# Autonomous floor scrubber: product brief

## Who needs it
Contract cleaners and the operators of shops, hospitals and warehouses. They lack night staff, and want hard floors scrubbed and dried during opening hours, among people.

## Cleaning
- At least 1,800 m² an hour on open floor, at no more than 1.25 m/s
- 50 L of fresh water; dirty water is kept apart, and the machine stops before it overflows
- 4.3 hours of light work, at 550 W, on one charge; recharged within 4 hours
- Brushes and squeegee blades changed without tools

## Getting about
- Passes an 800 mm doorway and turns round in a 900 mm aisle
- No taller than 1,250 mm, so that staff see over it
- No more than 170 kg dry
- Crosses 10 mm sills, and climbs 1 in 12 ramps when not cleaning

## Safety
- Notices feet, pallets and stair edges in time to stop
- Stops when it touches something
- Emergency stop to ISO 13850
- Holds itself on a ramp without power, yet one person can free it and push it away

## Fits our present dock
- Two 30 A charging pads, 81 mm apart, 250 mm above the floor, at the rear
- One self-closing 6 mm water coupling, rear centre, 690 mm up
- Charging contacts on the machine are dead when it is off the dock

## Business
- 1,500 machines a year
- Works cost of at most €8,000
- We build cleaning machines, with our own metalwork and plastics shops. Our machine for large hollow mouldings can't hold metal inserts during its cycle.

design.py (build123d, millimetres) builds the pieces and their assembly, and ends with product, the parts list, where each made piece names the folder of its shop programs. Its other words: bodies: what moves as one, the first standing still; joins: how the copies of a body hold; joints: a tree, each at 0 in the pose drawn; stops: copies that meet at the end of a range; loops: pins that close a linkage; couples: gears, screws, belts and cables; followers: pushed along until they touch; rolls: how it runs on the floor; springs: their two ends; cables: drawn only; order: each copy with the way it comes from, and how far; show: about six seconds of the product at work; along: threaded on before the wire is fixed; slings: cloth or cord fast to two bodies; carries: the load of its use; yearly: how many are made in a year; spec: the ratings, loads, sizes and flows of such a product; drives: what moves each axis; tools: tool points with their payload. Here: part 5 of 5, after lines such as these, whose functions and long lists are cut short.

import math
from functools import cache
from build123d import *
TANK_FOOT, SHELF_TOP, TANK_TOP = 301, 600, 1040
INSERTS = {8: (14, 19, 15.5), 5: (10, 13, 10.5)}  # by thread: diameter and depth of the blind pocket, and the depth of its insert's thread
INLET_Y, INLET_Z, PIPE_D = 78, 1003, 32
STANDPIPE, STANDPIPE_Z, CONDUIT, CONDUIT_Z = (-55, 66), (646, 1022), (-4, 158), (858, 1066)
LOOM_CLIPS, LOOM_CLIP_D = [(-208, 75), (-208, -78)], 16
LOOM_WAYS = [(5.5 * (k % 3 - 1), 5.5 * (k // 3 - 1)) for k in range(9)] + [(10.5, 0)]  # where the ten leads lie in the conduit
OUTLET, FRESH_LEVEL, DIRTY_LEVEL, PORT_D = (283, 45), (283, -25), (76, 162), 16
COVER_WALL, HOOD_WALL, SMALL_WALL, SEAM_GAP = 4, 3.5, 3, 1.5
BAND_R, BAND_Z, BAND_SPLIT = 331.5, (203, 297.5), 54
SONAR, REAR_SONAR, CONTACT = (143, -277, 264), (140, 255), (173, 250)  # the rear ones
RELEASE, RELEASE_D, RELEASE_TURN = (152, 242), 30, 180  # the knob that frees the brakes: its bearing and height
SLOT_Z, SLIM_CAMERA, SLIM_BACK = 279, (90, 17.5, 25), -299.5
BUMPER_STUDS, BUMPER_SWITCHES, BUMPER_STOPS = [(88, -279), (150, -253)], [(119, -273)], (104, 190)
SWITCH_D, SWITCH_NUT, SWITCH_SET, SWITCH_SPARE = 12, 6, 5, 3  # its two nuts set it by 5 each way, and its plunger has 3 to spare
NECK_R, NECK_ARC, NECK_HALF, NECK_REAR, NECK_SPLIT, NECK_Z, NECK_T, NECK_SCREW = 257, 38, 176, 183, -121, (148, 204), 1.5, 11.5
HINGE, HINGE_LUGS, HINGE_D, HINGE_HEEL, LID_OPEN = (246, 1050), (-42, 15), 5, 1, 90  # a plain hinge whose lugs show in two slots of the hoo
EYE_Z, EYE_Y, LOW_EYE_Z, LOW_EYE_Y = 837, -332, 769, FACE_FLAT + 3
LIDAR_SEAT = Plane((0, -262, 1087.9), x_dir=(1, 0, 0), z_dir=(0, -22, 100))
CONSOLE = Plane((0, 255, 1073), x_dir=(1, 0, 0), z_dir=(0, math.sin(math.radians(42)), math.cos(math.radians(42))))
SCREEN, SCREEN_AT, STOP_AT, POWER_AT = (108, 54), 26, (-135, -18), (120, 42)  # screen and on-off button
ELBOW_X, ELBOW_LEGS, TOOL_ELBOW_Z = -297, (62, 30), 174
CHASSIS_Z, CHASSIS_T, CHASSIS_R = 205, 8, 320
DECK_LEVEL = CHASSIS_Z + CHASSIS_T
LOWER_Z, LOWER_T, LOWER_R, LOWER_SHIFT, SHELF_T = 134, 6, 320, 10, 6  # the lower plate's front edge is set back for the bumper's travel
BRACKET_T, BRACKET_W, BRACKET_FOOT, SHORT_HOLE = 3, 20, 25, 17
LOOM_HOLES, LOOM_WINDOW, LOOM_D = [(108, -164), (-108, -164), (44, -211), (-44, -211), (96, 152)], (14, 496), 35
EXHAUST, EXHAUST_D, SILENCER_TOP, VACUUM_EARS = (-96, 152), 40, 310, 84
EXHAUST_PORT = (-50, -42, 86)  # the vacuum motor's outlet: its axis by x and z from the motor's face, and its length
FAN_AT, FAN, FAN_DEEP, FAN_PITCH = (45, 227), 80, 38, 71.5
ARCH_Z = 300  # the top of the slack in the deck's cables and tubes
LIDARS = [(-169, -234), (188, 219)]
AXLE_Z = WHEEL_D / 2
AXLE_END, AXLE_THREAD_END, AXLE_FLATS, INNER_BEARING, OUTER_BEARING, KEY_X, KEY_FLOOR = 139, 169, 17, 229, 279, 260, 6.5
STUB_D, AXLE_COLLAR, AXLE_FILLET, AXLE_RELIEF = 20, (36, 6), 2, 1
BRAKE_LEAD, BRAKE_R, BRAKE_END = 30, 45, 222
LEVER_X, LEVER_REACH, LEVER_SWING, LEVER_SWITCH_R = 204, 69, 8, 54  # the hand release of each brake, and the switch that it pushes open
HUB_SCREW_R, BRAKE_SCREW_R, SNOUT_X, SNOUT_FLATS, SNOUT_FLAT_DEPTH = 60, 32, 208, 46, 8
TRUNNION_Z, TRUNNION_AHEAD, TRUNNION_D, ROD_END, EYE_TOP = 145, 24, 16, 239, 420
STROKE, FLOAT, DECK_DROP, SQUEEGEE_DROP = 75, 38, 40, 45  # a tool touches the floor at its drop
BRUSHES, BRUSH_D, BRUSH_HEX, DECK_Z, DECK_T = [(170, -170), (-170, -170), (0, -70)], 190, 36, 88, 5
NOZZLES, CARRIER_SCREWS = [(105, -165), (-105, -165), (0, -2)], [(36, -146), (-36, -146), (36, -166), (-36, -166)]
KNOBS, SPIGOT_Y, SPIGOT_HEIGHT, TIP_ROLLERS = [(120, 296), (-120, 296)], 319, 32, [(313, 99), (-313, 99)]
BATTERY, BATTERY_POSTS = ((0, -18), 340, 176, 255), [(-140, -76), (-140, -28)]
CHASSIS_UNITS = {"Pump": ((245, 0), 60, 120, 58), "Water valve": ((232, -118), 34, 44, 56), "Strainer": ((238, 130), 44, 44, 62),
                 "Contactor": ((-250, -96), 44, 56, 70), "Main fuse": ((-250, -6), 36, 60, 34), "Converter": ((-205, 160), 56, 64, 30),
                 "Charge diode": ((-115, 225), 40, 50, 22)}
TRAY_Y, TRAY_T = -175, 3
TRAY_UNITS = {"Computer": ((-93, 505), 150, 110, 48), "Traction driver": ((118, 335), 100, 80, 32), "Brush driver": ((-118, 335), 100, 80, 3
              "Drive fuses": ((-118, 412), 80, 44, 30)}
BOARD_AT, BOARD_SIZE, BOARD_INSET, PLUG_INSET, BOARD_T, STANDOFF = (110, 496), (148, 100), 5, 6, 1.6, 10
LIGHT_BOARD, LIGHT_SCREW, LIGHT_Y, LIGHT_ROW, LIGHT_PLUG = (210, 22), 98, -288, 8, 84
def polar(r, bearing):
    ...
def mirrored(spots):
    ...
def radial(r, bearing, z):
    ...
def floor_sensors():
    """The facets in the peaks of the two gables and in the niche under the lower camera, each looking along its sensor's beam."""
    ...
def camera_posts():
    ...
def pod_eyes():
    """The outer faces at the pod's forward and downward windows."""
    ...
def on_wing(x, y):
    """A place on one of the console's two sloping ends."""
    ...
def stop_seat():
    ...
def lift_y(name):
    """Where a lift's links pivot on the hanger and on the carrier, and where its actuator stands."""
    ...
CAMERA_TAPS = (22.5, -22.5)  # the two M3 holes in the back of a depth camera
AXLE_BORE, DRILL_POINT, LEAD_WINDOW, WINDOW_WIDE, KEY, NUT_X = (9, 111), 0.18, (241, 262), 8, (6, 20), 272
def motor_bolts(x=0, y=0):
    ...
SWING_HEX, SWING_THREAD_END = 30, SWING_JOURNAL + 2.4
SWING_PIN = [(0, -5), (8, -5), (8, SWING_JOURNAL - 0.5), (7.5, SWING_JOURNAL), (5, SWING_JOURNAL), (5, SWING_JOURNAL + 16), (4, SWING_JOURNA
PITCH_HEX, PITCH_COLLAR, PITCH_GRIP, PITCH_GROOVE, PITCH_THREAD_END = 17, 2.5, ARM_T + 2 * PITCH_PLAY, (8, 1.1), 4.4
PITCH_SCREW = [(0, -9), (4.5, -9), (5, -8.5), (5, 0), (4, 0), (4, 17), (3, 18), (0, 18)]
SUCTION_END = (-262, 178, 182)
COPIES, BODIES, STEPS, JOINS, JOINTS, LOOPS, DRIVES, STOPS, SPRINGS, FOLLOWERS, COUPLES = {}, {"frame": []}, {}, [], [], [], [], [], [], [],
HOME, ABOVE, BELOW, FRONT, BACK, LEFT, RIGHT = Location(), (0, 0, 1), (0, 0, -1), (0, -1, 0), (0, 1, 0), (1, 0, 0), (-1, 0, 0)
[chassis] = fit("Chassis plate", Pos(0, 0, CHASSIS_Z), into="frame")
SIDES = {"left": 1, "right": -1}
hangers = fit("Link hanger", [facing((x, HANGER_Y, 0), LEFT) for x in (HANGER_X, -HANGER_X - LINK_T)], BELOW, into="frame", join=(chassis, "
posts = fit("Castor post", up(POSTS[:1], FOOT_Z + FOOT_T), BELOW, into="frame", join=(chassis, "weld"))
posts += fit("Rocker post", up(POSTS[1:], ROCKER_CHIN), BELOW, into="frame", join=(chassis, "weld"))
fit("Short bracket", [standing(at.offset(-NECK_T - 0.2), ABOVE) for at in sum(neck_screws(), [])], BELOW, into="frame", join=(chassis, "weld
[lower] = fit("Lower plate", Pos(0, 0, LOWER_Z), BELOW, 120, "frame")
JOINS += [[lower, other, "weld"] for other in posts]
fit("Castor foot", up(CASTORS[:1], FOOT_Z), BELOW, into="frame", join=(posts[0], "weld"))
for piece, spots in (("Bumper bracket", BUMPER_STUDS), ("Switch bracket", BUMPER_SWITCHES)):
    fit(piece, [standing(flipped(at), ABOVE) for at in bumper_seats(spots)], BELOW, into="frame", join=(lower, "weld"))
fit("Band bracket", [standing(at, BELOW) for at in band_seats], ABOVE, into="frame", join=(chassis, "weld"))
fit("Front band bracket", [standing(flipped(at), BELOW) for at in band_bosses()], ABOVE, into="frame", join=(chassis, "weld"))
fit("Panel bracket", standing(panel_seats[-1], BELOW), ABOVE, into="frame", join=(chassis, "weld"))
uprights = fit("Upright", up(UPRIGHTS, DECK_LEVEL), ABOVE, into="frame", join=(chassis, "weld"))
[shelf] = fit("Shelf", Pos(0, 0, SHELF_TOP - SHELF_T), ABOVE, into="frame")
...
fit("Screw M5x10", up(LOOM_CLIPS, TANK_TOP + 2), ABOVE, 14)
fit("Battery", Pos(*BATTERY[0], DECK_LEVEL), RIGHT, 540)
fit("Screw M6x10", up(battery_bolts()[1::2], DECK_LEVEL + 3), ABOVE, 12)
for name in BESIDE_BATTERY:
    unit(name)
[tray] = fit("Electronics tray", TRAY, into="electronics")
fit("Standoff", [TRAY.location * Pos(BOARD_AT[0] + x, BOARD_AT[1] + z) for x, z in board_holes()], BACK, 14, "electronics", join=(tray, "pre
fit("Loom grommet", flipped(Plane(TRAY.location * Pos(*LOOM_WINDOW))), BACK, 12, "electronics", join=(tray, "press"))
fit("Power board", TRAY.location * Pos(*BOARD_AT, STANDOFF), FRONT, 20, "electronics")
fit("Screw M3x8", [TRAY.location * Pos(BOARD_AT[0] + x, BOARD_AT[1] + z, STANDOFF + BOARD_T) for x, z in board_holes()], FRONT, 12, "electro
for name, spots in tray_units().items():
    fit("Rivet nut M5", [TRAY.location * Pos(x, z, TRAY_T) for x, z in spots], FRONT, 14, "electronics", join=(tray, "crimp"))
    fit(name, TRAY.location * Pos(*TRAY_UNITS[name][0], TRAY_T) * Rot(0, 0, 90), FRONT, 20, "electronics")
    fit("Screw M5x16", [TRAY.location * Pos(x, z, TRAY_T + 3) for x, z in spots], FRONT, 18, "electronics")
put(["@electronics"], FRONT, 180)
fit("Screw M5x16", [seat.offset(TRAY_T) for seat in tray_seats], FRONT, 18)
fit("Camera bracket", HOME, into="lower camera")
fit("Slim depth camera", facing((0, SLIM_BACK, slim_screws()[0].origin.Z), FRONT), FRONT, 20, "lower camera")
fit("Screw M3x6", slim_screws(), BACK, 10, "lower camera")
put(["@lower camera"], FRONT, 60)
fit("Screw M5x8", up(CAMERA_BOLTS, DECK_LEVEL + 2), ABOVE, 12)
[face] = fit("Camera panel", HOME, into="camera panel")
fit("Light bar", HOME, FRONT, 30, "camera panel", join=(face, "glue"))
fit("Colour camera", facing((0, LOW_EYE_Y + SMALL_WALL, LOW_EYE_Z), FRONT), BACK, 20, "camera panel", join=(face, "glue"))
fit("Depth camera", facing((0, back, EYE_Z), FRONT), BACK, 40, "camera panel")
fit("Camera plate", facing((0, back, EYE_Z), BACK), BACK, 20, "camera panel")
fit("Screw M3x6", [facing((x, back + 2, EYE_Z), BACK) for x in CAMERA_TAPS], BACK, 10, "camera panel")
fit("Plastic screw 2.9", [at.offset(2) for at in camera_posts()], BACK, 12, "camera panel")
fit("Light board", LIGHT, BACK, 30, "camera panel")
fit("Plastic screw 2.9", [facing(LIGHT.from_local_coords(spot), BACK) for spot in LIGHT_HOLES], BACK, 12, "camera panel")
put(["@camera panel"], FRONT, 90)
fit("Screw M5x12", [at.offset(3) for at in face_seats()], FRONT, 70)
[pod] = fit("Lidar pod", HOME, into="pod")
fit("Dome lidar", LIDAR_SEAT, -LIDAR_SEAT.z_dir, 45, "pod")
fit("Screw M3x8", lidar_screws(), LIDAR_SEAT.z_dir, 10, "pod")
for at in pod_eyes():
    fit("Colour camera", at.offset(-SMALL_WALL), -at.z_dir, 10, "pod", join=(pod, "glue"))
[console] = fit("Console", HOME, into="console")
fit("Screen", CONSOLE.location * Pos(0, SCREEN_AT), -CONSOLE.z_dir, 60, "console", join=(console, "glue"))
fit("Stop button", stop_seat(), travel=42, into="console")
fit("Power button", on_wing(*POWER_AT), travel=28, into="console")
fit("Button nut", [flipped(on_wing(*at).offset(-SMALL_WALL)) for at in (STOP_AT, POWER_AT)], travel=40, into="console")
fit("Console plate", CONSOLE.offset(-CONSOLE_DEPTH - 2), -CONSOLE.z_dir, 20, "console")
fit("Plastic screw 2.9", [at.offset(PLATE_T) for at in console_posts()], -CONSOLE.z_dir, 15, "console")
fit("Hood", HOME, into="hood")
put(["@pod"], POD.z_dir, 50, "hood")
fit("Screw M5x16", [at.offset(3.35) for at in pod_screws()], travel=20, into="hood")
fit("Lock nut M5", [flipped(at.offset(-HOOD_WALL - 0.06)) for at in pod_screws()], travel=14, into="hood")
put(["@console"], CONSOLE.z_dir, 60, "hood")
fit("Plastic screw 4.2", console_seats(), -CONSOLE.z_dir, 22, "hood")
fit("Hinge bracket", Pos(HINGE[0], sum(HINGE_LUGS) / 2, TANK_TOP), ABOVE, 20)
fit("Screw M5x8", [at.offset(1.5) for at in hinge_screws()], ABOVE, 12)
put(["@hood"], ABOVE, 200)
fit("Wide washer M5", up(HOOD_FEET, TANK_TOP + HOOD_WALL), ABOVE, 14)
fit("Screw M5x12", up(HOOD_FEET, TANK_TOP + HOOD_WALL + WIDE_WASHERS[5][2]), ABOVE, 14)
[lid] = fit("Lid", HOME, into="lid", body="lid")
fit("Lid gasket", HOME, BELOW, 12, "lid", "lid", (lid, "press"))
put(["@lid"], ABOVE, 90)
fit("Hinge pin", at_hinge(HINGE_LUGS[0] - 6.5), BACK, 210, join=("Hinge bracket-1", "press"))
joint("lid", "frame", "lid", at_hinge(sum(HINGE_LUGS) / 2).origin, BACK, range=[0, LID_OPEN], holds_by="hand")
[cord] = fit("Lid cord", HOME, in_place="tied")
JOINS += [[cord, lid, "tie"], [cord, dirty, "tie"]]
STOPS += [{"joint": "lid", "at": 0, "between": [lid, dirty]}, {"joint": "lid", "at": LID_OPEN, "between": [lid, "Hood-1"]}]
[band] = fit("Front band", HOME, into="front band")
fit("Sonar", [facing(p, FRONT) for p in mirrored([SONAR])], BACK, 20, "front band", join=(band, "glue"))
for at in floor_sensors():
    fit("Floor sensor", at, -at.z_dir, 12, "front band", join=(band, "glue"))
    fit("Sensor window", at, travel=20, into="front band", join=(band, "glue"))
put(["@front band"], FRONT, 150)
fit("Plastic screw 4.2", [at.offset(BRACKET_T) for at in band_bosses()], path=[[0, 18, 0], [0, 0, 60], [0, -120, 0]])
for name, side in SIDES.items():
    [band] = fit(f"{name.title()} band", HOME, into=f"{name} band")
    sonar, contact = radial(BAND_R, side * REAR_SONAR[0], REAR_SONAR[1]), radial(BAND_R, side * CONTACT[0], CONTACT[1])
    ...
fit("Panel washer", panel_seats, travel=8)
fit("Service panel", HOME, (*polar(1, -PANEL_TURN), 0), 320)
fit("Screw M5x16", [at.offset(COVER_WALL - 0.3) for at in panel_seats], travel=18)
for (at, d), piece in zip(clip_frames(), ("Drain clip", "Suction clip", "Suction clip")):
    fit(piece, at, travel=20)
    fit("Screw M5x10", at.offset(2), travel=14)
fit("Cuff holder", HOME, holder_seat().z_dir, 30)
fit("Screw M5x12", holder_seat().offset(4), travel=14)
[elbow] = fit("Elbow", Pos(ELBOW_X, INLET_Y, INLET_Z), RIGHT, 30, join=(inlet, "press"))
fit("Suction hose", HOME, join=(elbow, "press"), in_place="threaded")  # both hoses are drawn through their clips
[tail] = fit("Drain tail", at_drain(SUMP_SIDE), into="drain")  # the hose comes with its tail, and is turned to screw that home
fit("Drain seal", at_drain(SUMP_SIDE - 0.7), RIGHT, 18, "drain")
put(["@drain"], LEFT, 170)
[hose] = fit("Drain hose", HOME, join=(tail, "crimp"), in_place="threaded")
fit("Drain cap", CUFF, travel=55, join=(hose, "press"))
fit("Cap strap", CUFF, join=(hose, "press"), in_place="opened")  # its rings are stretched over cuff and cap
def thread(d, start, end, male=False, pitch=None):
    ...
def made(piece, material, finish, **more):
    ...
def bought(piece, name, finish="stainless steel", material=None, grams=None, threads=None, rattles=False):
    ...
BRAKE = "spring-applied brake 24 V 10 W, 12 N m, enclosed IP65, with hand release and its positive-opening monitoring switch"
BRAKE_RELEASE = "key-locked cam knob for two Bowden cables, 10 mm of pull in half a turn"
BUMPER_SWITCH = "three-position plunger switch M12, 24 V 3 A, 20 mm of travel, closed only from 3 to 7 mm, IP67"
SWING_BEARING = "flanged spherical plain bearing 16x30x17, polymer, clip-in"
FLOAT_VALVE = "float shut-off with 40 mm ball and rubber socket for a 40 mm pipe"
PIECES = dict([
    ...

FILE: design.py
    made("Axle", "steel C45", "steel", threads=[thread(STUB_D, (0, 0, AXLE_END), (0, 0, AXLE_THREAD_END), True, 1.5), thread(20, (0, 0, NUT_X - 1), (0, 0, OUTER_BEARING), True, 1)]),
    made("Hub cover", "aluminium 6061-T6", "black anodised aluminium"),
    made("Wheel hub", "mild steel S235", "#17181a paint"),
    made("Tyre", "rubber NBR", "black rubber"),
    made("Bumper", "ABS", "#3a434a plastic"),
    made("Pull tab", "ABS", "#0b9fe0 plastic"),
    made("Skirt", "rubber NBR", "#0b9fe0 rubber"),
    made("Left side cover", "ABS", "#3a434a plastic"),
    made("Right side cover", "ABS", "#3a434a plastic"),
    made("Deck plate", "stainless steel 304", "stainless steel"),
    made("Brush hub", "aluminium 6061-T6", "aluminium"),
    made("Deck carrier", "stainless steel 304", "stainless steel"),
    made("Squeegee carrier", "stainless steel 304", "stainless steel"),
    made("Swing arm", "stainless steel 304", "stainless steel"),
    made("Swing pin", "stainless steel 303", "stainless steel", threads=[thread(10, (0, 0, SWING_THREAD_END), (0, 0, SWING_PIN[-1][1]), True, 1.5)]),
    made("Trunnion", "stainless steel 303", "stainless steel"),
    made("Link", "stainless steel 304", "stainless steel"),
    made("Actuator bracket", "mild steel S235", "#2b2f33 paint"),
    made("Deck spring", "spring steel", "zinc steel"),
    made("Squeegee spring", "spring steel", "zinc steel"),
    made("Squeegee beam", "PA6-GF30", "#23272b plastic"),
    made("Rear blade", "rubber NR", "#d9203a rubber"),
    made("Front blade", "rubber NR", "#d9203a rubber"),
    made("Rear strap", "stainless steel 304", "stainless steel"),
    made("Front strap", "stainless steel 304", "stainless steel"),
    made("Fresh tank", "HDPE", "#3a434a plastic"),
    made("Recovery tank", "HDPE", "#3a434a plastic"),
    made("Drain sleeve", "HDPE", "#23272b plastic"),
    made("Inlet pipe", "HDPE", "#23272b plastic"),
    made("Loom conduit", "HDPE", "#23272b plastic"),
    made("Standpipe", "HDPE", "#23272b plastic"),
    made("Lid gasket", "rubber EPDM", "black rubber"),
    made("Debris basket", "PP", "#0b9fe0 plastic"),
    made("Electronics tray", "aluminium 5052-H32", "aluminium"),
    made("Power board", "FR4", "green plastic"),
    made("Light board", "FR4", "white plastic"),
    made("Camera bracket", "stainless steel 304", "stainless steel"),
    made("Camera plate", "stainless steel 304", "stainless steel"),
    made("Camera panel", "ABS", "#3b3f46 plastic"),
    made("Light bar", "PC", "#19b4ff plastic"),
    made("Lidar pod", "ABS", "#3a434a plastic"),
    made("Console", "ABS", "#3a434a plastic"),
    made("Console plate", "ABS", "#23272b plastic"),
    made("Hood", "PP", "#3a434a plastic"),
    made("Hinge bracket", "stainless steel 304", "stainless steel"),
    made("Lid", "PP", "#3a434a plastic"),
    made("Front band", "ABS", "#3a434a plastic"),
    made("Left band", "ABS", "#3a434a plastic"),
    made("Right band", "ABS", "#3a434a plastic"),
    made("Service panel", "ABS", "#3a434a plastic"),
    made("Cuff holder", "PA6", "#23272b plastic"),
    made("Switch bracket", "mild steel S235", "#2b2f33 paint"),
    made("Tank post", "mild steel S235", "#2b2f33 paint"),
    made("Front stay", "HDPE", "#23272b plastic"),
    made("Side stay", "HDPE", "#23272b plastic"),
    made("Neck cove", "rubber EPDM", "#2b2f33 rubber"),
    made("Bumper spring", "stainless steel 304", "stainless steel"),
    made("Rocker cheek", "mild steel S235", "#2b2f33 paint"),
    made("Rocker web", "mild steel S235", "#2b2f33 paint"),
    made("Rocker post", "mild steel S235", "#2b2f33 paint"),
    made("Pitch screw", "brass C360", "brass", threads=[thread(8, (0, 0, PITCH_THREAD_END), (0, 0, PITCH_SCREW[-1][1]), True)]),
    bought("Screw M3x6", "ISO7380 M3x6"),
    bought("Screw M3x8", "ISO7380 M3x8"),
    bought("Screw M4x16", "ISO4762 M4x16"),
    bought("Screw M4x45", "ISO4762 M4x45"),
    bought("Screw M5x8", "ISO7380 M5x8"),
    bought("Screw M5x10", "ISO7380 M5x10"),
    bought("Screw M5x12", "ISO7380 M5x12"),
    bought("Screw M5x16", "ISO7380 M5x16"),
    bought("Screw M6x10", "ISO4762 M6x10"),
    bought("Screw M6x20", "ISO4762 M6x20"),
    bought("Screw M6x16", "ISO4762 M6x16"),
    bought("Screw M8x12", "ISO4762 M8x12"),
    bought("Screw M8x20", "ISO4762 M8x20"),
    bought("Screw M8x50", "ISO4762 M8x50"),
    bought("Countersunk screw", "ISO10642 M5x16"),
    bought("Plastic screw 2.9", "TAPPING 2.9x9.5"),
    bought("Thumb screw", "knurled thumb screw DIN 653 M5x16, stainless", "stainless steel", "stainless steel 304", 12, [thread(5, (0, 0, 0), (0, 0, -16), True)]),
    bought("Plastic screw 4.2", "TAPPING 4.2x13"),
    bought("Plastic screw 4.2x19", "TAPPING 4.2x19"),
    bought("Axle nut", "ISO10511 M20x1.5"),
    bought("Lock nut M6", "ISO7040 M6"),
    bought("Jam nut M8", "ISO4035 M8"),
    bought("Lock nut M10", "ISO7040 M10"),
    bought("Lock nut M5", "ISO7040 M5"),
    bought("Nut M8", "ISO4032 M8"),
    bought("Lock nut M8", "ISO7040 M8"),
    bought("Switch nut", "ISO4035 M12x1"),
    bought("Washer M8", "ISO7089 M8"),
    bought("Wide washer M5", "thick washer DIN 7349 M5, stainless", "stainless steel", "stainless steel 304", 2.4),
    bought("Wide washer M8", "thick washer DIN 7349 M8, stainless", "stainless steel", "stainless steel 304", 9.2),
    bought("E-clip 8", "DIN6799 8"),
    bought("E-clip 12", "DIN6799 12"),
    bought("Standoff", "STANDOFF M3x10"),
    bought("Insert M6", "INSERT M6x10", "brass"),
    bought("Hinge pin", "ISO2338 5x70"),
    bought("Bearing 6004 inner", "BEARING 6004"),
    bought("Bearing 6004 outer", "BEARING 6004"),
    bought("Bearing 6002 inner", "BEARING 6002"),
    bought("Bearing 6002 outer", "BEARING 6002"),
    bought("Castor plate", "swivel castor 75 mm, polyurethane, 100 kg", "zinc steel", "steel", 330),
    bought("Castor fork", "swivel castor 75 mm, polyurethane, 100 kg", "zinc steel", "steel", 230),
    bought("Castor wheel", "swivel castor 75 mm, polyurethane, 100 kg", "grey plastic", "TPU", 170),
    bought("Brake", BRAKE, "blackened steel", "steel", 1050, [thread(6, (0, y, NECK_HALF), (0, y, NECK_HALF + 14)) for y in (BRAKE_SCREW_R, -BRAKE_SCREW_R)]),
    bought("Brake disc", BRAKE, "steel", "steel", 170),
    bought("Brake lever", BRAKE, "zinc steel", "steel", 55),
    bought("Brake switch plunger", BRAKE, "stainless steel", "stainless steel 304", 2),
    bought("Release body", BRAKE_RELEASE, "#23272b plastic", "PA6-GF30", 50, [thread(RELEASE_D, (0, 0, 0), (0, 0, -16), True, 1.5)]),
    bought("Release knob", BRAKE_RELEASE, "#23272b plastic", "PA6-GF30", 25),
    bought("Release nut", "ring nut M30x1.5", "black plastic", "PA6", 4, [thread(RELEASE_D, (0, 0, 0), (0, 0, 7), False, 1.5)]),
    bought("Axle lock nut", "slotted lock nut KM4, M20x1", "steel", "steel", 19, [thread(20, (0, 0, NUT_X), (0, 0, NUT_X + 6), False, 1)]),
    bought("Cable seal", "push-in cable seal for a 6 mm cable in a 9 mm bore", "black rubber", "rubber EPDM", 1),
    bought("Lip seal", "radial shaft seal 25x35x7 NBR", "black rubber", "rubber NBR", 8),
    bought("Hub seal", "ORING 108x2", "black rubber", "rubber EPDM"),
    bought("Encoder ring", "magnetic encoder ring, 128 poles", "black plastic", "ferrite", 8),
    bought("Encoder head", "magnetic encoder read head 5 V, 4096 counts", "green plastic", "FR4", 3),
    bought("Key", "parallel key DIN 6885 A 6x6x20", "steel", "steel", 5),
    bought("Stator", "frameless brushless outrunner kit 24 V 200 W, 6 N m, Hall sensors", "copper", "steel", 1150),
    bought("Magnet ring", "frameless brushless outrunner kit 24 V 200 W, 6 N m, Hall sensors", "nickel", "steel", 320),
    bought("Brush gearmotor", "flat brushless motor 24 V 120 W with 15:1 planetary gear, IP65", "black paint", "aluminium", 1650, [thread(5, (x, y, 0), (x, y, 10)) for x, y in motor_bolts()]),
    bought("Brush gearmotor shaft", "flat brushless motor 24 V 120 W with 15:1 planetary gear, IP65", "steel", "steel", 75, [thread(5, (0, 0, -20), (0, 0, -7))]),
    bought("Pot magnet", "countersunk disc magnet 30 x 5, neodymium N35, nickel-plated, 120 N", "nickel", "neodymium", 25),
    bought("Brush", "disc brush 190 mm, nylon bristles, hexagon socket with steel keeper", "#1b3fa0 plastic", "PP", 470),
    bought("Brush keeper", "disc brush 190 mm, nylon bristles, hexagon socket with steel keeper", "zinc steel", "steel", 10),
    bought("Nozzle", "water nozzle M10 with 6 mm barb", "white plastic", "acetal (POM)", 2, [thread(10, (0, 0, 0), (0, 0, -8), True, 1.5)]),
    bought("Swing bearing", SWING_BEARING, "black plastic", "PA6", 3),
    bought("Swing ball", SWING_BEARING, "yellow plastic", "acetal (POM)", 6),
    bought("Support roller", "polyurethane roller 50 x 16, plain bore 10", "grey plastic", "TPU", 35),
    bought("Roller screw", "shoulder screw ISO 7379 10x16 M8, stainless", "stainless steel", "stainless steel 304", 22, [thread(8, (0, 0, -16), (0, 0, -29), True)]),
    bought("Lift screw", "shoulder screw ISO 7379 8x100 M6, stainless", "stainless steel", "stainless steel 304", 47, [thread(6, (0, 0, -100), (0, 0, -111), True)]),
    bought("Bush", "flanged polymer bush 10x12x5", "yellow plastic", "acetal (POM)", 0.5),
    bought("Rocker bush", "flanged polymer bush 16x18x11", "yellow plastic", "acetal (POM)", 1.2),
    bought("Cover guide", "flanged spacer bush 4.4x8x6.4, acetal", "black plastic", "acetal (POM)", 0.5),
    bought("Link pin", "grooved clevis pin 10 x 13, stainless", "stainless steel", "stainless steel 304", 11),
    bought("Rocker pin", "grooved clevis pin 16 x 68, stainless", "stainless steel", "stainless steel 304", 120),
    bought("Actuator pin", "grooved clevis pin 10 x 55, stainless", "stainless steel", "stainless steel 304", 37),
    bought("Actuator", "self-locking linear actuator 24 V 40 W, 750 N, 75 mm stroke, end switches, potentiometer", "aluminium", "aluminium", 960),
    bought("Actuator rod", "self-locking linear actuator 24 V 40 W, 750 N, 75 mm stroke, end switches, potentiometer", "stainless steel", "stainless steel 304", 140, [thread(6, (0, 0, ROD_END), (0, 0, ROD_END + 14))]),
    bought("Tip roller stud", "guide roller 28 mm on a barbed stud", "stainless steel", "stainless steel 304", 5),
    bought("Tip roller", "guide roller 28 mm on a barbed stud", "#0b9fe0 plastic", "TPU", 5),
    bought("Elbow", "soft hose elbow 90 degrees, 32 mm", "#0b8fe0 rubber", "rubber EPDM", 70),
    bought("Knob", "star knob 40 mm, long hub, M6 x 15 stainless stud", "#0b9fe0 plastic", "PA6", 28, [thread(6, (0, 0, 0), (0, 0, -15), True)]),
    bought("Battery", "LiFePO4 battery 25.6 V 100 Ah with protection board, thermistor and on-off input", "#20303c plastic", "ABS", 24000),
    bought("Battery stud", "flat-head shoulder screw DIN 923 M6, shoulder 8 x 3.2", "zinc steel", "steel", 10, [thread(6, (0, 0, -3.2), (0, 0, -11.2), True)]),
    bought("Pump", "diaphragm water pump 24 V 20 W, 1 L/min", "black plastic", "PA6", 620),
    bought("Water valve", "solenoid water valve 24 V 5 W, with three outlets", "white plastic", "PA6", 130),
    bought("Strainer", "mesh strainer with bowl and shut-off cock, 6 mm", "clear", "PC", 70),
    bought("Contactor", "DC contactor 100 A with mirror contact, coil 24 V 4 W", "black plastic", "PBT-GF30", 330),
    bought("Main fuse", "fuse block with 80 A main fuse, 5 branch fuses and negative bus bar", "red plastic", "PBT-GF30", 90),
    bought("Converter", "DC converter 24 V to 12 V 120 W, potted", "aluminium", "aluminium", 270),
    bought("Computer", "fanless navigation computer 12 V 40 W with inertial unit, Wi-Fi and 4G", "black anodised aluminium", "aluminium", 1300),
    bought("Traction driver", "dual brushless servo driver 24 V, 2 x 30 A peak, CAN, safe torque off", "aluminium", "aluminium", 430),
    bought("Brush driver", "driver for 3 brushless motors and 2 actuators 24 V, 15 A peak each, CAN, safe torque off", "aluminium", "aluminium", 430),
    bought("Drive fuses", "covered fuse block with branch fuses of 50, 40, 20 and 2 A and negative bus bar", "red plastic", "PBT-GF30", 130),
    bought("Scan lidar", "2D lidar 12 V 3 W, 270 degrees, Ethernet", "black plastic", "PC", 150),
    bought("Dome lidar", "3D lidar 12 V 7 W, 360 degrees, Ethernet", "#0c0c0e plastic", "aluminium", 265, [thread(3, (x, y, -3), (x, y, -11)) for x, y in mirrored([(27, -34), (27, 34)])]),
    bought("Depth camera", "stereo depth camera 5 V 2 W, USB", "#15171a plastic", "aluminium", 75, [thread(3, (x, 0, 0), (x, 0, 6)) for x in CAMERA_TAPS]),
    bought("Slim depth camera", "slim stereo depth camera, 50 mm baseline, 87 x 58 degrees, 5 V 2 W, USB", "#15171a plastic", "aluminium", 60, [thread(3, (x, 0, 0), (x, 0, 6)) for x in CAMERA_TAPS]),
    bought("Colour camera", "colour camera module 5 V 1 W, USB", "#0c0c0e plastic", "PC", 8),
    bought("Sonar", "sealed ultrasonic sensor 5 V, 16 mm", "#23272b plastic", "ABS", 10),
    bought("Sonar horn", "rubber horn for a 16 mm ultrasonic sensor", "#3a434a rubber", "rubber EPDM", 4),
    bought("Floor sensor", "time-of-flight sensor 5 V, range 2 m", "#0c0c0e plastic", "PC", 2),
    bought("Sensor window", "infrared cover glass 13 x 9.5, self-adhesive", "black plastic", "PC", 0.2),
    bought("Screen", "touch screen 5 inch 5 V 2 W, USB", "#0c0c0e plastic", "glass", 110),
    bought("Stop button", "emergency stop button 22 mm, two normally closed contacts", "#e01010 plastic", "PA6", 45, [thread(22, (0, 0, 0), (0, 0, -14), True, 1)]),
    bought("Button nut", "ring nut M22x1", "black plastic", "PA6", 2, [thread(22, (0, 0, 0), (0, 0, 6), False, 1)]),
    bought("Charge contact", "dock contact 30 A, nickel-plated copper, M8 stud", "nickel", "copper", 28, [thread(8, (0, 0, 0), (0, 0, -26), True)]),
    bought("Cable lug", "angled crimp lug M8, 6 mm2, tinned copper", "nickel", "copper", 7),
    bought("Vacuum motor", "brushless tangential bypass vacuum motor 24 V 350 W with driver, PWM input and inlet seal", "zinc steel", "aluminium", 2100),
    bought("Exhaust hose", "air hose 40 mm", "#141516 rubber", "rubber EPDM", 150),
    bought("Silencer", "snap-in exhaust silencer for a 40 mm hose", "black plastic", "PP", 80),
    bought("Vacuum cuff", "bellows hose coupling 40 mm with lead-in funnel", "black rubber", "rubber EPDM", 50),
    bought("Fan", "axial fan 80 x 38, 24 V 6 W, 100 m3/h, IP55, with speed signal", "black plastic", "PBT-GF30", 180),
    bought("Fan filter", "fan filter 80 mm with finger guard and magnet frame", "black plastic", "PP", 20),
    bought("Float cage", FLOAT_VALVE, "white plastic", "PP", 110),
    bought("Float socket", FLOAT_VALVE, "black rubber", "rubber EPDM", 20),
    bought("Float ball", FLOAT_VALVE, "white plastic", "PP", 12, rattles=True),  # it lies free in its cage
    bought("Rivet nut M5", "knurled rivet nut M5 x 11.5, reduced head", "zinc steel", "steel", 1.8, [thread(5, (0, 0, -5), (0, 0, -11.5))]),
    bought("Ball stud", "long ball stud 7.4 mm with a 4.2 mm tapping thread", "stainless steel", "stainless steel 304", 13, [thread(4.2, (0, 0, 0), (0, 0, -13), True, -1.8)]),
    bought("Bumper switch", BUMPER_SWITCH, "nickel", "brass", 38, [thread(SWITCH_D, (0, 0, -SWITCH_NUT - SWITCH_SET), (0, 0, BRACKET_T + SWITCH_NUT + SWITCH_SET), True, 1)]),
    bought("Bumper switch plunger", BUMPER_SWITCH, "stainless steel", "stainless steel 304", 7),
    bought("Stud grommet", "rubber socket for a 7.4 mm ball stud, 40 N", "black rubber", "rubber EPDM", 1),
    bought("Loom grommet", "push-in cable grommet 35 mm", "black rubber", "rubber EPDM", 3),
    bought("Cable clip", "self-adhesive cable clip", "black plastic", "PA6", 2),
    bought("Loom clip", "P-clip 16 mm, nylon", "#23272b plastic", "PA6", 4),
    bought("Loom seal", "slit sealing cap for ten cables on a 32 mm pipe", "black rubber", "rubber EPDM", 10),
    bought("Lid cord", "polyester cord 4 mm with spliced loops", "black rubber", "cord", 5),
    bought("Charge diode", "ideal diode module 40 A", "aluminium", "aluminium", 70),
    bought("Power button", "latching on-off button 22 mm, flush", "#23272b plastic", "PA6", 20, [thread(22, (0, 0, 0), (0, 0, -14), True, 1)]),
    bought("Tank insert M8", "blind heat-set insert M8 x 17.5, 14.5 over its knurls, brass", "brass", "brass", 15, [thread(8, (0, 0, 0), (0, 0, -INSERTS[8][2]))]),
    bought("Tank insert M5", "blind heat-set insert M5 x 11.5, 10.5 over its knurls, brass", "brass", "brass", 6, [thread(5, (0, 0, 0), (0, 0, -INSERTS[5][2]))]),
    bought("Water port", "spin-weld tank port with self-closing 6 mm coupling", "#23272b plastic", "HDPE", 5),
    bought("Level switch", "float level switch 24 V, mounted from outside in a compression seal", "white plastic", "PP", 14),
    bought("Level switch seal", "float level switch 24 V, mounted from outside in a compression seal", "black rubber", "rubber EPDM", 2),
    bought("Full switch", "long float level switch 24 V, mounted from outside in a compression seal", "white plastic", "PP", 15),
    bought("Full switch seal", "long float level switch 24 V, mounted from outside in a compression seal", "black rubber", "rubber EPDM", 2),
    bought("Filler cap", "spin-weld filler neck 50 mm with vented cap", "#23272b plastic", "HDPE", 30),
    bought("Tank pad", "push-in rubber buffer 30 mm", "black rubber", "rubber EPDM", 2),
    bought("Drain socket", "spin-weld tank socket M32x1.5", "#23272b plastic", "HDPE", 7, [thread(32, (0, 0, -4), (0, 0, -15), False, 1.5)]),
    bought("Drain tail", "long hose tail M32x1.5", "#23272b plastic", "PP", 32, [thread(32, (0, 0, -3.8), (0, 0, -15), True, 1.5)]),
    bought("Drain seal", "ORING 30x2.5", "black rubber", "rubber EPDM"),
    bought("Panel washer", "rubber retaining washer 5x14x2", "black rubber", "rubber EPDM", 0.4),
    bought("Drain clip", "open hose clip 38 mm, nylon", "#23272b plastic", "PA6", 8),
    bought("Suction clip", "P-clip 32 mm, nylon", "#23272b plastic", "PA6", 7),
    bought("Suction hose", "ribbed suction hose 32 mm", "#141516 rubber", "rubber EPDM", 230),
    bought("Drain hose", "ribbed drain hose 38 mm with cuffs", "#141516 rubber", "rubber EPDM", 400),
    bought("Drain cap", "drain hose cap 42 mm", "#141516 rubber", "rubber EPDM", 35),
    bought("Cap strap", "tether for the drain hose cap", "#0b9fe0 rubber", "silicone", 18),
])

# ---------------------------------------------------------------- cables and tubes
# Rails:
#   battery 25.6 V, 80 A main fuse; the on-off button on the console switches the pack's own output, and with it every rail
#   the dock charges with 30 A through a diode and the fuse block, so that the bare contacts are dead off the dock
#   drive rail 25.6 V, 80 A, behind the contactor (16 mm2), to the drive fuses: traction driver 50 A (10 mm2), brush driver 40 A (6 mm2),
#     vacuum motor 20 A (2 x 2.5 mm2; it draws 14 A, and has its own driver), precharge lead 2 A (0.5 mm2)
#   control rail 25.6 V, 4 A: power board, which feeds the fan, switches pump, valve, light board, both brakes and the contactor's coil, starts and
#     regulates the vacuum motor by its PWM input, and makes 5 V with a switching regulator
#   12 V, 10 A from the converter: computer and the three lidars; 5 V by USB from the computer: five cameras and the screen
# Traction driver (2 x 30 A peak): both wheel motors with their Hall sensors and encoders, one cable each through the hollow axle.
# Brush driver (15 A peak each): three brush motors, and both actuators with their potentiometers. The computer reaches the drivers by CAN.
# Power board inputs: four sonars and three floor sensors on one bus, two level switches, and the fan's speed signal.
# Stop chain, by wire: the stop button's first contact, the switch at each brake's hand release (two of the four cores of its lead) and both bumper
# switches lie in series in the plus of the contactor's coil, the brakes and the safe-torque-off inputs. So the robot can't drive with a brake held open.
# The button's second contact lies in the minus of both drivers' safe-torque-off inputs. Brakes and contactor let go against 30 V clamps.
# The board reads the chain at three places, the second contact, the brakes' transistor and the contactor's mirror contact, and does not start if they disagree.
# It charges the drivers' capacitors through 22 ohm before it closes the contactor.
CABLES = []
RED, BLACK, GREY, WATER = "red rubber", "black rubber", "grey rubber", "#8fc8ea plastic"


def cable(d, finish, *route):
    """A cable through corners, rounded to a good three diameters; a body's name fixes the corners after it to that body."""
    body, corners, through = "frame", [], []
    for item in route:
        if isinstance(item, str):
            body = item
        else:
            corners.append((body, Vector(item)))
    ways = [(b - a).normalized() for (_, a), (_, b) in zip(corners, corners[1:])]
    for (body, corner), before, after in zip(corners, ways[:1] + ways, ways + ways[-1:]):
        reach = 3.3 * d * math.tan(math.radians(before.get_angle(after)) / 2)
        for point, way in ((corner - before * reach, before), (corner + after * reach, after)):
            if not through or (point - Vector(through[-1][1])).dot(way) > 1:
                through.append([body, [round(v, 1) for v in point], [round(v, 3) for v in way]])
    CABLES.append({"d": d, "finish": finish, "through": through})


def pair(*route):
    """Two single cores side by side."""
    for finish, aside in ((RED, 0.8), (BLACK, -0.8)):
        cable(1.8, finish, *(Vector(corner) + Vector(aside, aside, aside) for corner in route))


def on_top(name, x=0, y=0):
    (cx, cy), wide, long, high = CHASSIS_UNITS[name]
    return Vector(cx + x, cy + y, DECK_LEVEL + high)


def rising(point, z):
    """A terminal that faces up, and the corner above it."""
    return [point, Vector(point.X, point.Y, z)]


def port(name, x, z, out):
    """A socket in the front of a unit on the tray, and the corner ahead of it."""
    (cx, cz), long, wide, high = TRAY_UNITS[name]
    return [(cx + x, out, cz + z), (cx + x, TRAY_Y - TRAY_T - high, cz + z)]


def header(x, row, out):
    z = BOARD_AT[1] + row * (BOARD_SIZE[1] / 2 - PLUG_INSET)
    return [(BOARD_AT[0] + x, out, z), (BOARD_AT[0] + x, TRAY_Y - STANDOFF - BOARD_T, z)]


PLUS, MINUS = (Vector(x + BATTERY[0][0], y + BATTERY[0][1], DECK_LEVEL + BATTERY[3]) for x, y in BATTERY_POSTS)

HEADERS = {"pump": (-58, 1), "valve": (-45, 1), "light": (-32, 1), "vacuum": (-19, 1), "left brake": (-3, 1), "right brake": (12, 1), "contactor": (28, 1), "drivers": (42, 1), "stop": (56, 1),
           "supply": (-56, -1), "fan": (-39, -1), "computer": (-22, -1), "sensors": (-5, -1), "levels": (12, -1), "precharge": (28, -1), "bumper": (54, -1)}

# Supply
cable(9, RED, *rising(PLUS, 505), *rising(on_top("Main fuse", 8, 0), 505)[::-1])
cable(9, BLACK, *rising(MINUS, 530), *rising(on_top("Main fuse", 8, 20), 530)[::-1])
cable(9, RED, *rising(on_top("Main fuse", 4, -22), 320), *rising(on_top("Contactor", 0, 8), 320)[::-1])
cable(9, RED, *rising(on_top("Contactor", 0, -8), 424), (-210, -245, 424), *port("Drive fuses", -30, 12, -245))
cable(9, BLACK, *rising(on_top("Main fuse", -10, -10), 400), (-264, -130, 400), (-210, -245, 400), *port("Drive fuses", -30, -12, -245))
for finish, x, out in ((RED, -14, -250), (BLACK, 0, -262)):
    cable(6.5, finish, *port("Drive fuses", x, -12, -238)[::-1], *port("Brush driver", x - 14, 8, -238))
    cable(7.5, finish, *port("Drive fuses", 16 - x, -12, out)[::-1], *port("Traction driver", -26 + x, 28, out))
cable(8, BLACK, *port("Drive fuses", 22, 12, -238)[::-1], (-41, -238, 424), (-41, -124, 424), (-41, -124, 494), (-55, -20, 494), (-55, STANDPIPE[1] - 44, 494))
cable(4, BLACK, *rising(on_top("Main fuse", -10, 8), 284), (-262, 100, 284), *rising(on_top("Converter", -14, -20), 284)[::-1])
cable(5, BLACK, *rising(on_top("Converter", 12, -20), 480), (-222, 104, 480), (-222, -215, 480), (-175, -255, 470), *port("Computer", -50, -35, -255))
cable(5, RED, *rising(on_top("Main fuse", -10, 22), 450), (-224, -120, 450), (-224, -200, 450), (-170, -250, 444), *header(*HEADERS["supply"], -250))
plus, minus = (Plane(spot * Pos(14, 0, 18)) for spot in COPIES["Cable lug"])
cable(6, RED, plus.origin, plus.offset(24).origin, (-40, 270, 266), *rising(on_top("Charge diode", 0, 12), 266)[::-1])
cable(6, RED, *rising(on_top("Charge diode", 0, -12), 266), (-200, 200, 266), (-286, 100, 266), (-292, 4, 232), (-268, 4, 232))
cable(6, BLACK, minus.origin, minus.offset(24).origin, (-140, 256, 276), (-286, 110, 276), (-296, -12, 232), (-268, -12, 232))
button, riser = on_wing(*POWER_AT), Vector(CONDUIT) + LOOM_WAYS[-1]
cable(4, GREY, button.offset(-24).origin, button.offset(-38).origin, *(CONSOLE.from_local_coords(p) for p in ((72, 10, -16), (62, -18, -8), (-2, -26, -7), (-2, -26, -42))),
      (6, 190, 1072), riser + (0, 14, 1094), riser + (0, 0, 1090), riser + (0, 0, 478), (20, 50, 478), (20, 50, DECK_LEVEL + BATTERY[3] - 12))

# Drives
for name, side in SIDES.items():
    rocker, across = f"{name} rocker", [(side * 110, -240, 226), (60, -246, 226)] if side < 0 else []
    climb = [(side * 114, -156, 192), (side * 114, -156, 238)]
    cable(6, BLACK, rocker, (side * 256, -side * 24, AXLE_Z), (side * 256, 0, AXLE_Z), (side * 110, 0, AXLE_Z), "frame", (side * 110, 0, 192), *climb, *across, (128 + side * 24, -240, 238), *port("Traction driver", 10 + side * 24, -25, -240))
    across = [(side * 100, -232, 240), (110, -252, 240)] if side < 0 else [(120, -252, 230)]
    cable(4, GREY, rocker, (side * NECK_HALF, -BRAKE_LEAD, AXLE_Z), (side * 102, -BRAKE_LEAD, AXLE_Z), "frame", (side * 102, -BRAKE_LEAD, 198), (side * 104, -154, 198), (side * 104, -154, 230), *across, *header(*HEADERS[f"{name} brake"], -252))
    across, (x, y) = [(-76, 172, 180), (40, 172, 180)] if side < 0 else [], LOOM_HOLES[-1]
    cable(5, BLACK, f"{name} brake lever", (side * (LEVER_X - 2.5), LEVER_REACH, AXLE_Z), rocker, *((side * at, LEVER_REACH, AXLE_Z) for at in (NECK_HALF + 4, 92)),
          "frame", (side * 92, LEVER_REACH + 8, 180), *across, (x + 4 * side, y, 180), (x + 4 * side, y, RELEASE[1]), release.offset(-80).origin, "release knob", release.offset(-42).origin)  # Bowden cable
# The deck's cables and tubes slide through their grommets, and arch over above them
for side, socket in ((1, 38), (-1, 10)):
    cable(5, BLACK, "deck", (side * 124, -176, 104), (side * 101, -176, 104), (side * 101, -169, ARCH_Z), "frame", (side * 172, -146, 280), (side * 172, -146, 224), (side * 150, -210, 224), (socket - 118, -262, 250),
          *port("Brush driver", socket, -25, -262))
cable(5, BLACK, "deck", (-30, -70, 145), (-30, -70, 175), (-42, -214, 175), (-42, -214, ARCH_Z), "frame", (-100, -250, 268), (-142, -250, 268), *port("Brush driver", -24, -25, -250))
cable(5, BLACK, "deck actuator", (0, lift_y("deck")[2] - 56, 335), (0, -250, 335), "frame", *port("Brush driver", 36, 0, -250))
cable(5, BLACK, "squeegee actuator", (0, lift_y("squeegee")[2] + 56, 335), (0, 212, 335), "frame", (-118, 212, 335), (-222, 104, 335), (-222, -215, 325), (-175, -236, 325), *port("Brush driver", -10, -10, -236))
cable(4, GREY, *port("Computer", -20, -40, -246)[::-1], *port("Brush driver", 3, 10, -246))
cable(4, GREY, *port("Computer", 55, -45, -246)[::-1], *port("Traction driver", 10, 28, -246))
cable(4, GREY, *port("Computer", 65, -30, -242)[::-1], *header(*HEADERS["computer"], -242))
cable(5, GREY, (-250, -124, 228), (-236, -196, 228), (-220, -206, 380), (-170, -270, 436), (90, -270, 436), *header(*HEADERS["contactor"], -270))
cable(3, GREY, *port("Drive fuses", 34, -12, -282)[::-1], (100, -282, 420), *header(*HEADERS["precharge"], -282))
cable(4, GREY, (FAN_AT[0] + 20, FAN_AT[1] - FAN / 2, 244), (FAN_AT[0] + 20, 160, 244), (76, 120, 474), (76, -124, 474), (34, -124, 420), (34, -208, 420), *header(*HEADERS["fan"], -208))
cable(3, GREY, *header(*HEADERS["drivers"], -226)[::-1], *port("Traction driver", 30, 28, -226))
cable(3, GREY, *header(*HEADERS["drivers"], -276)[::-1], (40, -276, 380), *port("Brush driver", 24, 24, -276))
cable(3, GREY, *header(*HEADERS["vacuum"], -240)[::-1], (42, -240, 428), (42, -124, 428), (42, -124, 484), (-45, -20, 484), (-45, STANDPIPE[1] - 42.8, 484))
cable(4, GREY, (245, -60, 246), (245, -82, 246), (222, -82, 285), (222, -226, 285), (180, -230, 400), *header(*HEADERS["pump"], -230))
cable(3, GREY, *rising(on_top("Water valve", 0, -8), 284), (226, -220, 290), (186, -222, 410), *header(*HEADERS["valve"], -222))

# Sensors round the base
cable(4, GREY, *rising(Vector(*LIDARS[0], DECK_LEVEL + 22), 300), (-190, -240, 400), (-165, -246, 490), *port("Computer", -30, -15, -246))
cable(4, GREY, *rising(Vector(*LIDARS[1], DECK_LEVEL + 22), 275), (110, 170, 275), (110, 170, 485), (LOOM_WINDOW[0], -140, 485), (LOOM_WINDOW[0], -244, 485), *port("Computer", 40, -30, -244))
cable(4, GREY, (10, SLIM_BACK - 5, SLOT_Z + 2 + SLIM_CAMERA[1] / 2), (10, SLIM_BACK - 5, 320), (-70, -280, 420), *port("Computer", 20, -45, -262))
BUS = [(172, -236, 290), (172, -236, 440), *header(*HEADERS["sensors"], -236)]
middle = floor_sensors()[-1]
cable(3, GREY, middle.offset(-SMALL_WALL - 7).origin, middle.offset(-24).origin, (52, -305, 250), (52, -280, 262), (120, -274, 286), *BUS)
for side, sensor in zip((1, -1), floor_sensors()):
    rear = radial(BAND_R, side * REAR_SONAR[0], REAR_SONAR[1])
    cable(3, GREY, (side * SONAR[0], SONAR[1] + 16, SONAR[2]), (side * SONAR[0], -228, SONAR[2]), *([(-60, -236, 286)] if side < 0 else []), *BUS)
    cable(3, GREY, sensor.offset(-SMALL_WALL - 7).origin, sensor.offset(-26).origin, *([(-120, -276, 286), (120, -274, 286)] if side < 0 else []), *BUS)
    cable(3, GREY, rear.offset(-16).origin, rear.offset(-28).origin, *([(-100, 262, 286), (100, 262, 286)] if side < 0 else []), (216, 200, 284), (217, 110, 284), (217, -210, 292), *BUS[1:])
    x, y, z = side * BUMPER_SWITCHES[0][0], BUMPER_SWITCHES[0][1] + BRACKET_T + 36, LOWER_Z - SHORT_HOLE
    cable(3, GREY, (x, y, z), (x, y + 10, z), (side * 78, -212, z + 4), (side * 74, -210, 180), (side * 50, -208, 188), (side * 50, -208, 236), (164, -246, 282), (164, -246, 430), *header(*HEADERS["bumper"], -246))
pair((*FRESH_LEVEL, TANK_FOOT - 10), (*FRESH_LEVEL, 277), (219, -60, 280), (219, -205, 300), (190, -214, 440), *header(HEADERS["levels"][0] + 2, -1, -214))


def loom(k, d, start, *route):
    """The k-th of nine leads that climb through the conduit to the head; one without a diameter is a pair."""
    (u, v), w = LOOM_WAYS[k], 4.5 * ((k + k // 3) % 3 - 1)
    x, z = LOOM_WINDOW[0] + u, LOOM_WINDOW[1] + w
    out = start[0][1]
    route = [*start[::-1], (x, out, z), (CONDUIT[0] + u, CONDUIT[1] + v, z), (CONDUIT[0] + u, CONDUIT[1] + v, CONDUIT_Z[1] + 28 + w), *route]
    if d:
        cable(d, GREY, *route)
    else:
        pair(*route)


def forward(k):
    """Round the collar, through the two clips, and down under the hood's front."""
    x, u, w = 5 * k - 12.5, *polar(4.5, 60 * k)
    side, z = LOOM_CLIPS[0][0] + LOOM_CLIP_D / 2 + 9 + u, TANK_TOP + LOOM_CLIP_D / 2 + 2 + w
    return [(-26, 141 - u / 2, 1090 + w), (side, 141 - u / 2, z), (side, -146 + u / 2, z), (x, -146 + u / 2, z + 4), (x, -208, 1046), (x, -240, 1021)]


eye, chin = (at.offset(-SMALL_WALL - 6) for at in pod_eyes())
loom(0, 4, port("Computer", 60, 0, -246), *forward(0), (-12, -258, 996), (-12, -258, EYE_Z + 11), (-12, camera_posts()[0].origin.Y, EYE_Z + 11))
loom(1, 3, port("Computer", 50, 10, -242), *forward(1), (-4, -256, 1000), (-4, -290, 1010), eye.offset(-4).origin, eye.origin)
loom(2, 4, port("Computer", 40, 20, -250), *forward(2), (0, -258, 996), (0, -292, 1020), LIDAR_SEAT.offset(-45).origin, LIDAR_SEAT.offset(-SMALL_WALL - 14).origin)
loom(3, 3, port("Computer", 30, 30, -254), *forward(3), (4, -254, 1002), (4, -282, 1004), chin.offset(-14).origin, chin.origin)
loom(4, 3, port("Computer", 20, 40, -258), *forward(4), (12, -258, 996), (12, -258, LOW_EYE_Z), (8, LOW_EYE_Y + SMALL_WALL + 6, LOW_EYE_Z))
loom(5, None, header(*HEADERS["light"], -214), *forward(5), (18, -258, 996), (18, -258, 889), (LIGHT_PLUG, -258, 889), (LIGHT_PLUG, LIGHT_Y + BOARD_T, 889))
loom(6, 4, port("Computer", 10, 40, -262), (-8, 178, 1092), (-6, 192, 1068), CONSOLE.from_local_coords((0, -20, -42)), CONSOLE.from_local_coords((0, -20, -7)), CONSOLE.from_local_coords((0, SCREEN_AT - SCREEN[1] / 2 - 4, -7)))
loom(7, 4, header(*HEADERS["stop"], -220), (-20, 144, 1098), (-90, 142, 1076), stop_seat().offset(-38).origin)
loom(8, None, header(HEADERS["levels"][0] - 2, -1, -208), (24, 143, 1090), (62, 143, 1072), *rising(Vector(*DIRTY_LEVEL, TANK_TOP + 10), 1072)[::-1])

# Water: tank, strainer, pump, valve, nozzles
cable(6, WATER, (*OUTLET, TANK_FOOT - 18), (*OUTLET, 226), (286, 126, 226), (260, 130, 226))
cable(6, WATER, (242, 108, 232), (245, 60, 238))
cable(6, WATER, (215, 44, 246), (190, 44, 246), (190, -112, 230), (215, -112, 230))
for (x, y), outlet in zip(NOZZLES, (220, 229, 238)):
    side, out = math.copysign(1, x), -94 - outlet / 2
    if x:
        arch = [(x, y, ARCH_Z), "frame", (side * 160, -124, 290), (side * 160, -124, 246), (side * 160, -204 if x > 0 else -244, 246)] + [(100, -244, 246)] * (x < 0)
    else:
        arch = [(x, y, 175), (42, -100, 175), (42, -214, 175), (42, -214, ARCH_Z), "frame", (150, -232, 258)]
    cable(6, WATER, "deck", (x, y, DECK_Z + DECK_T + 22), *arch, (outlet, out, 240), (outlet, -170, 230), (outlet, -140, 230))

# Air: squeegee, hose, basket, recovery tank, float cage, standpipe, vacuum motor, exhaust hose, silencer, floor. None of it enters the bay.
CABLES.append({"d": PIPE_D, "finish": "#141516 rubber", "through": [["swing arm", [-ELBOW_LEGS[1], SPIGOT_Y, TOOL_ELBOW_Z], [-1, 0, 0]], ["frame", [-226, 214, 183], [-0.7, -0.7, 0]], ["frame", list(SUCTION_END), [-0.7, -0.7, 0]]]})

product = {
    "name": "Autonomous floor scrubber",
    "yearly": 1500,
    "pieces": PIECES,
    "bodies": BODIES,
    "joins": JOINS,
    "joints": JOINTS,
    "loops": LOOPS,
    "stops": STOPS,
    "springs": SPRINGS,
    "followers": FOLLOWERS,
    "couples": COUPLES,
    "slings": [[cord, "frame", "lid"]],
    "drives": DRIVES,
    "cables": CABLES,
    "order": STEPS["robot"],
    "rolls": {"along": list(FRONT), "wheels": [["left wheel", "Tyre-1"], ["right wheel", "Tyre-2"], ["front castor roll", "Castor wheel-1"],
                                               ["left castor roll", "Castor wheel-2"], ["right castor roll", "Castor wheel-3"]]},
    "tools": [{"on": "Fresh tank-1", "at": [0, 0, 600], "payload_kg": 50}],  # the payload is the water
    "carries": [{"on": ["Shelf-1"], "newtons": 1100}],  # both tanks full
    "show": [{"light": True, "seconds": 0.4},
             {"move": {"deck lift": DECK_DROP, "squeegee lift": SQUEEGEE_DROP}, "seconds": 1.2},
             {"move": {"roll": 600, "left brush": 1080, "right brush": -1080, "middle brush": 1080}, "seconds": 2.5, "steady": True},
             {"move": {"deck lift": 0, "squeegee lift": 0}, "seconds": 1},
             {"move": {"lid": LID_OPEN}, "seconds": 1}, {"move": {"lid": 0}, "seconds": 0.8}],
    "spec": {"size": [690, 690, 1125], "grams": 150000, "volts": 25.6, "watts": 550, "run_hours": 4.3,
             "flows": [{"of": "air", "bar": 0.15, "in": [SUCTION_END[0] - 3, SUCTION_END[1] - 3, SUCTION_END[2]], "out": [*STANDPIPE, SHELF_TOP], "bore": 20},  # 0.15 bar below the outside air
                       {"of": "air", "bar": 0.01, "in": [STANDPIPE[0] + EXHAUST_PORT[0], STANDPIPE[1] + EXHAUST_PORT[2] - 5, SHELF_TOP - SHELF_T + EXHAUST_PORT[1]], "out": [*EXHAUST, CHASSIS_Z], "bore": 30}]},
}
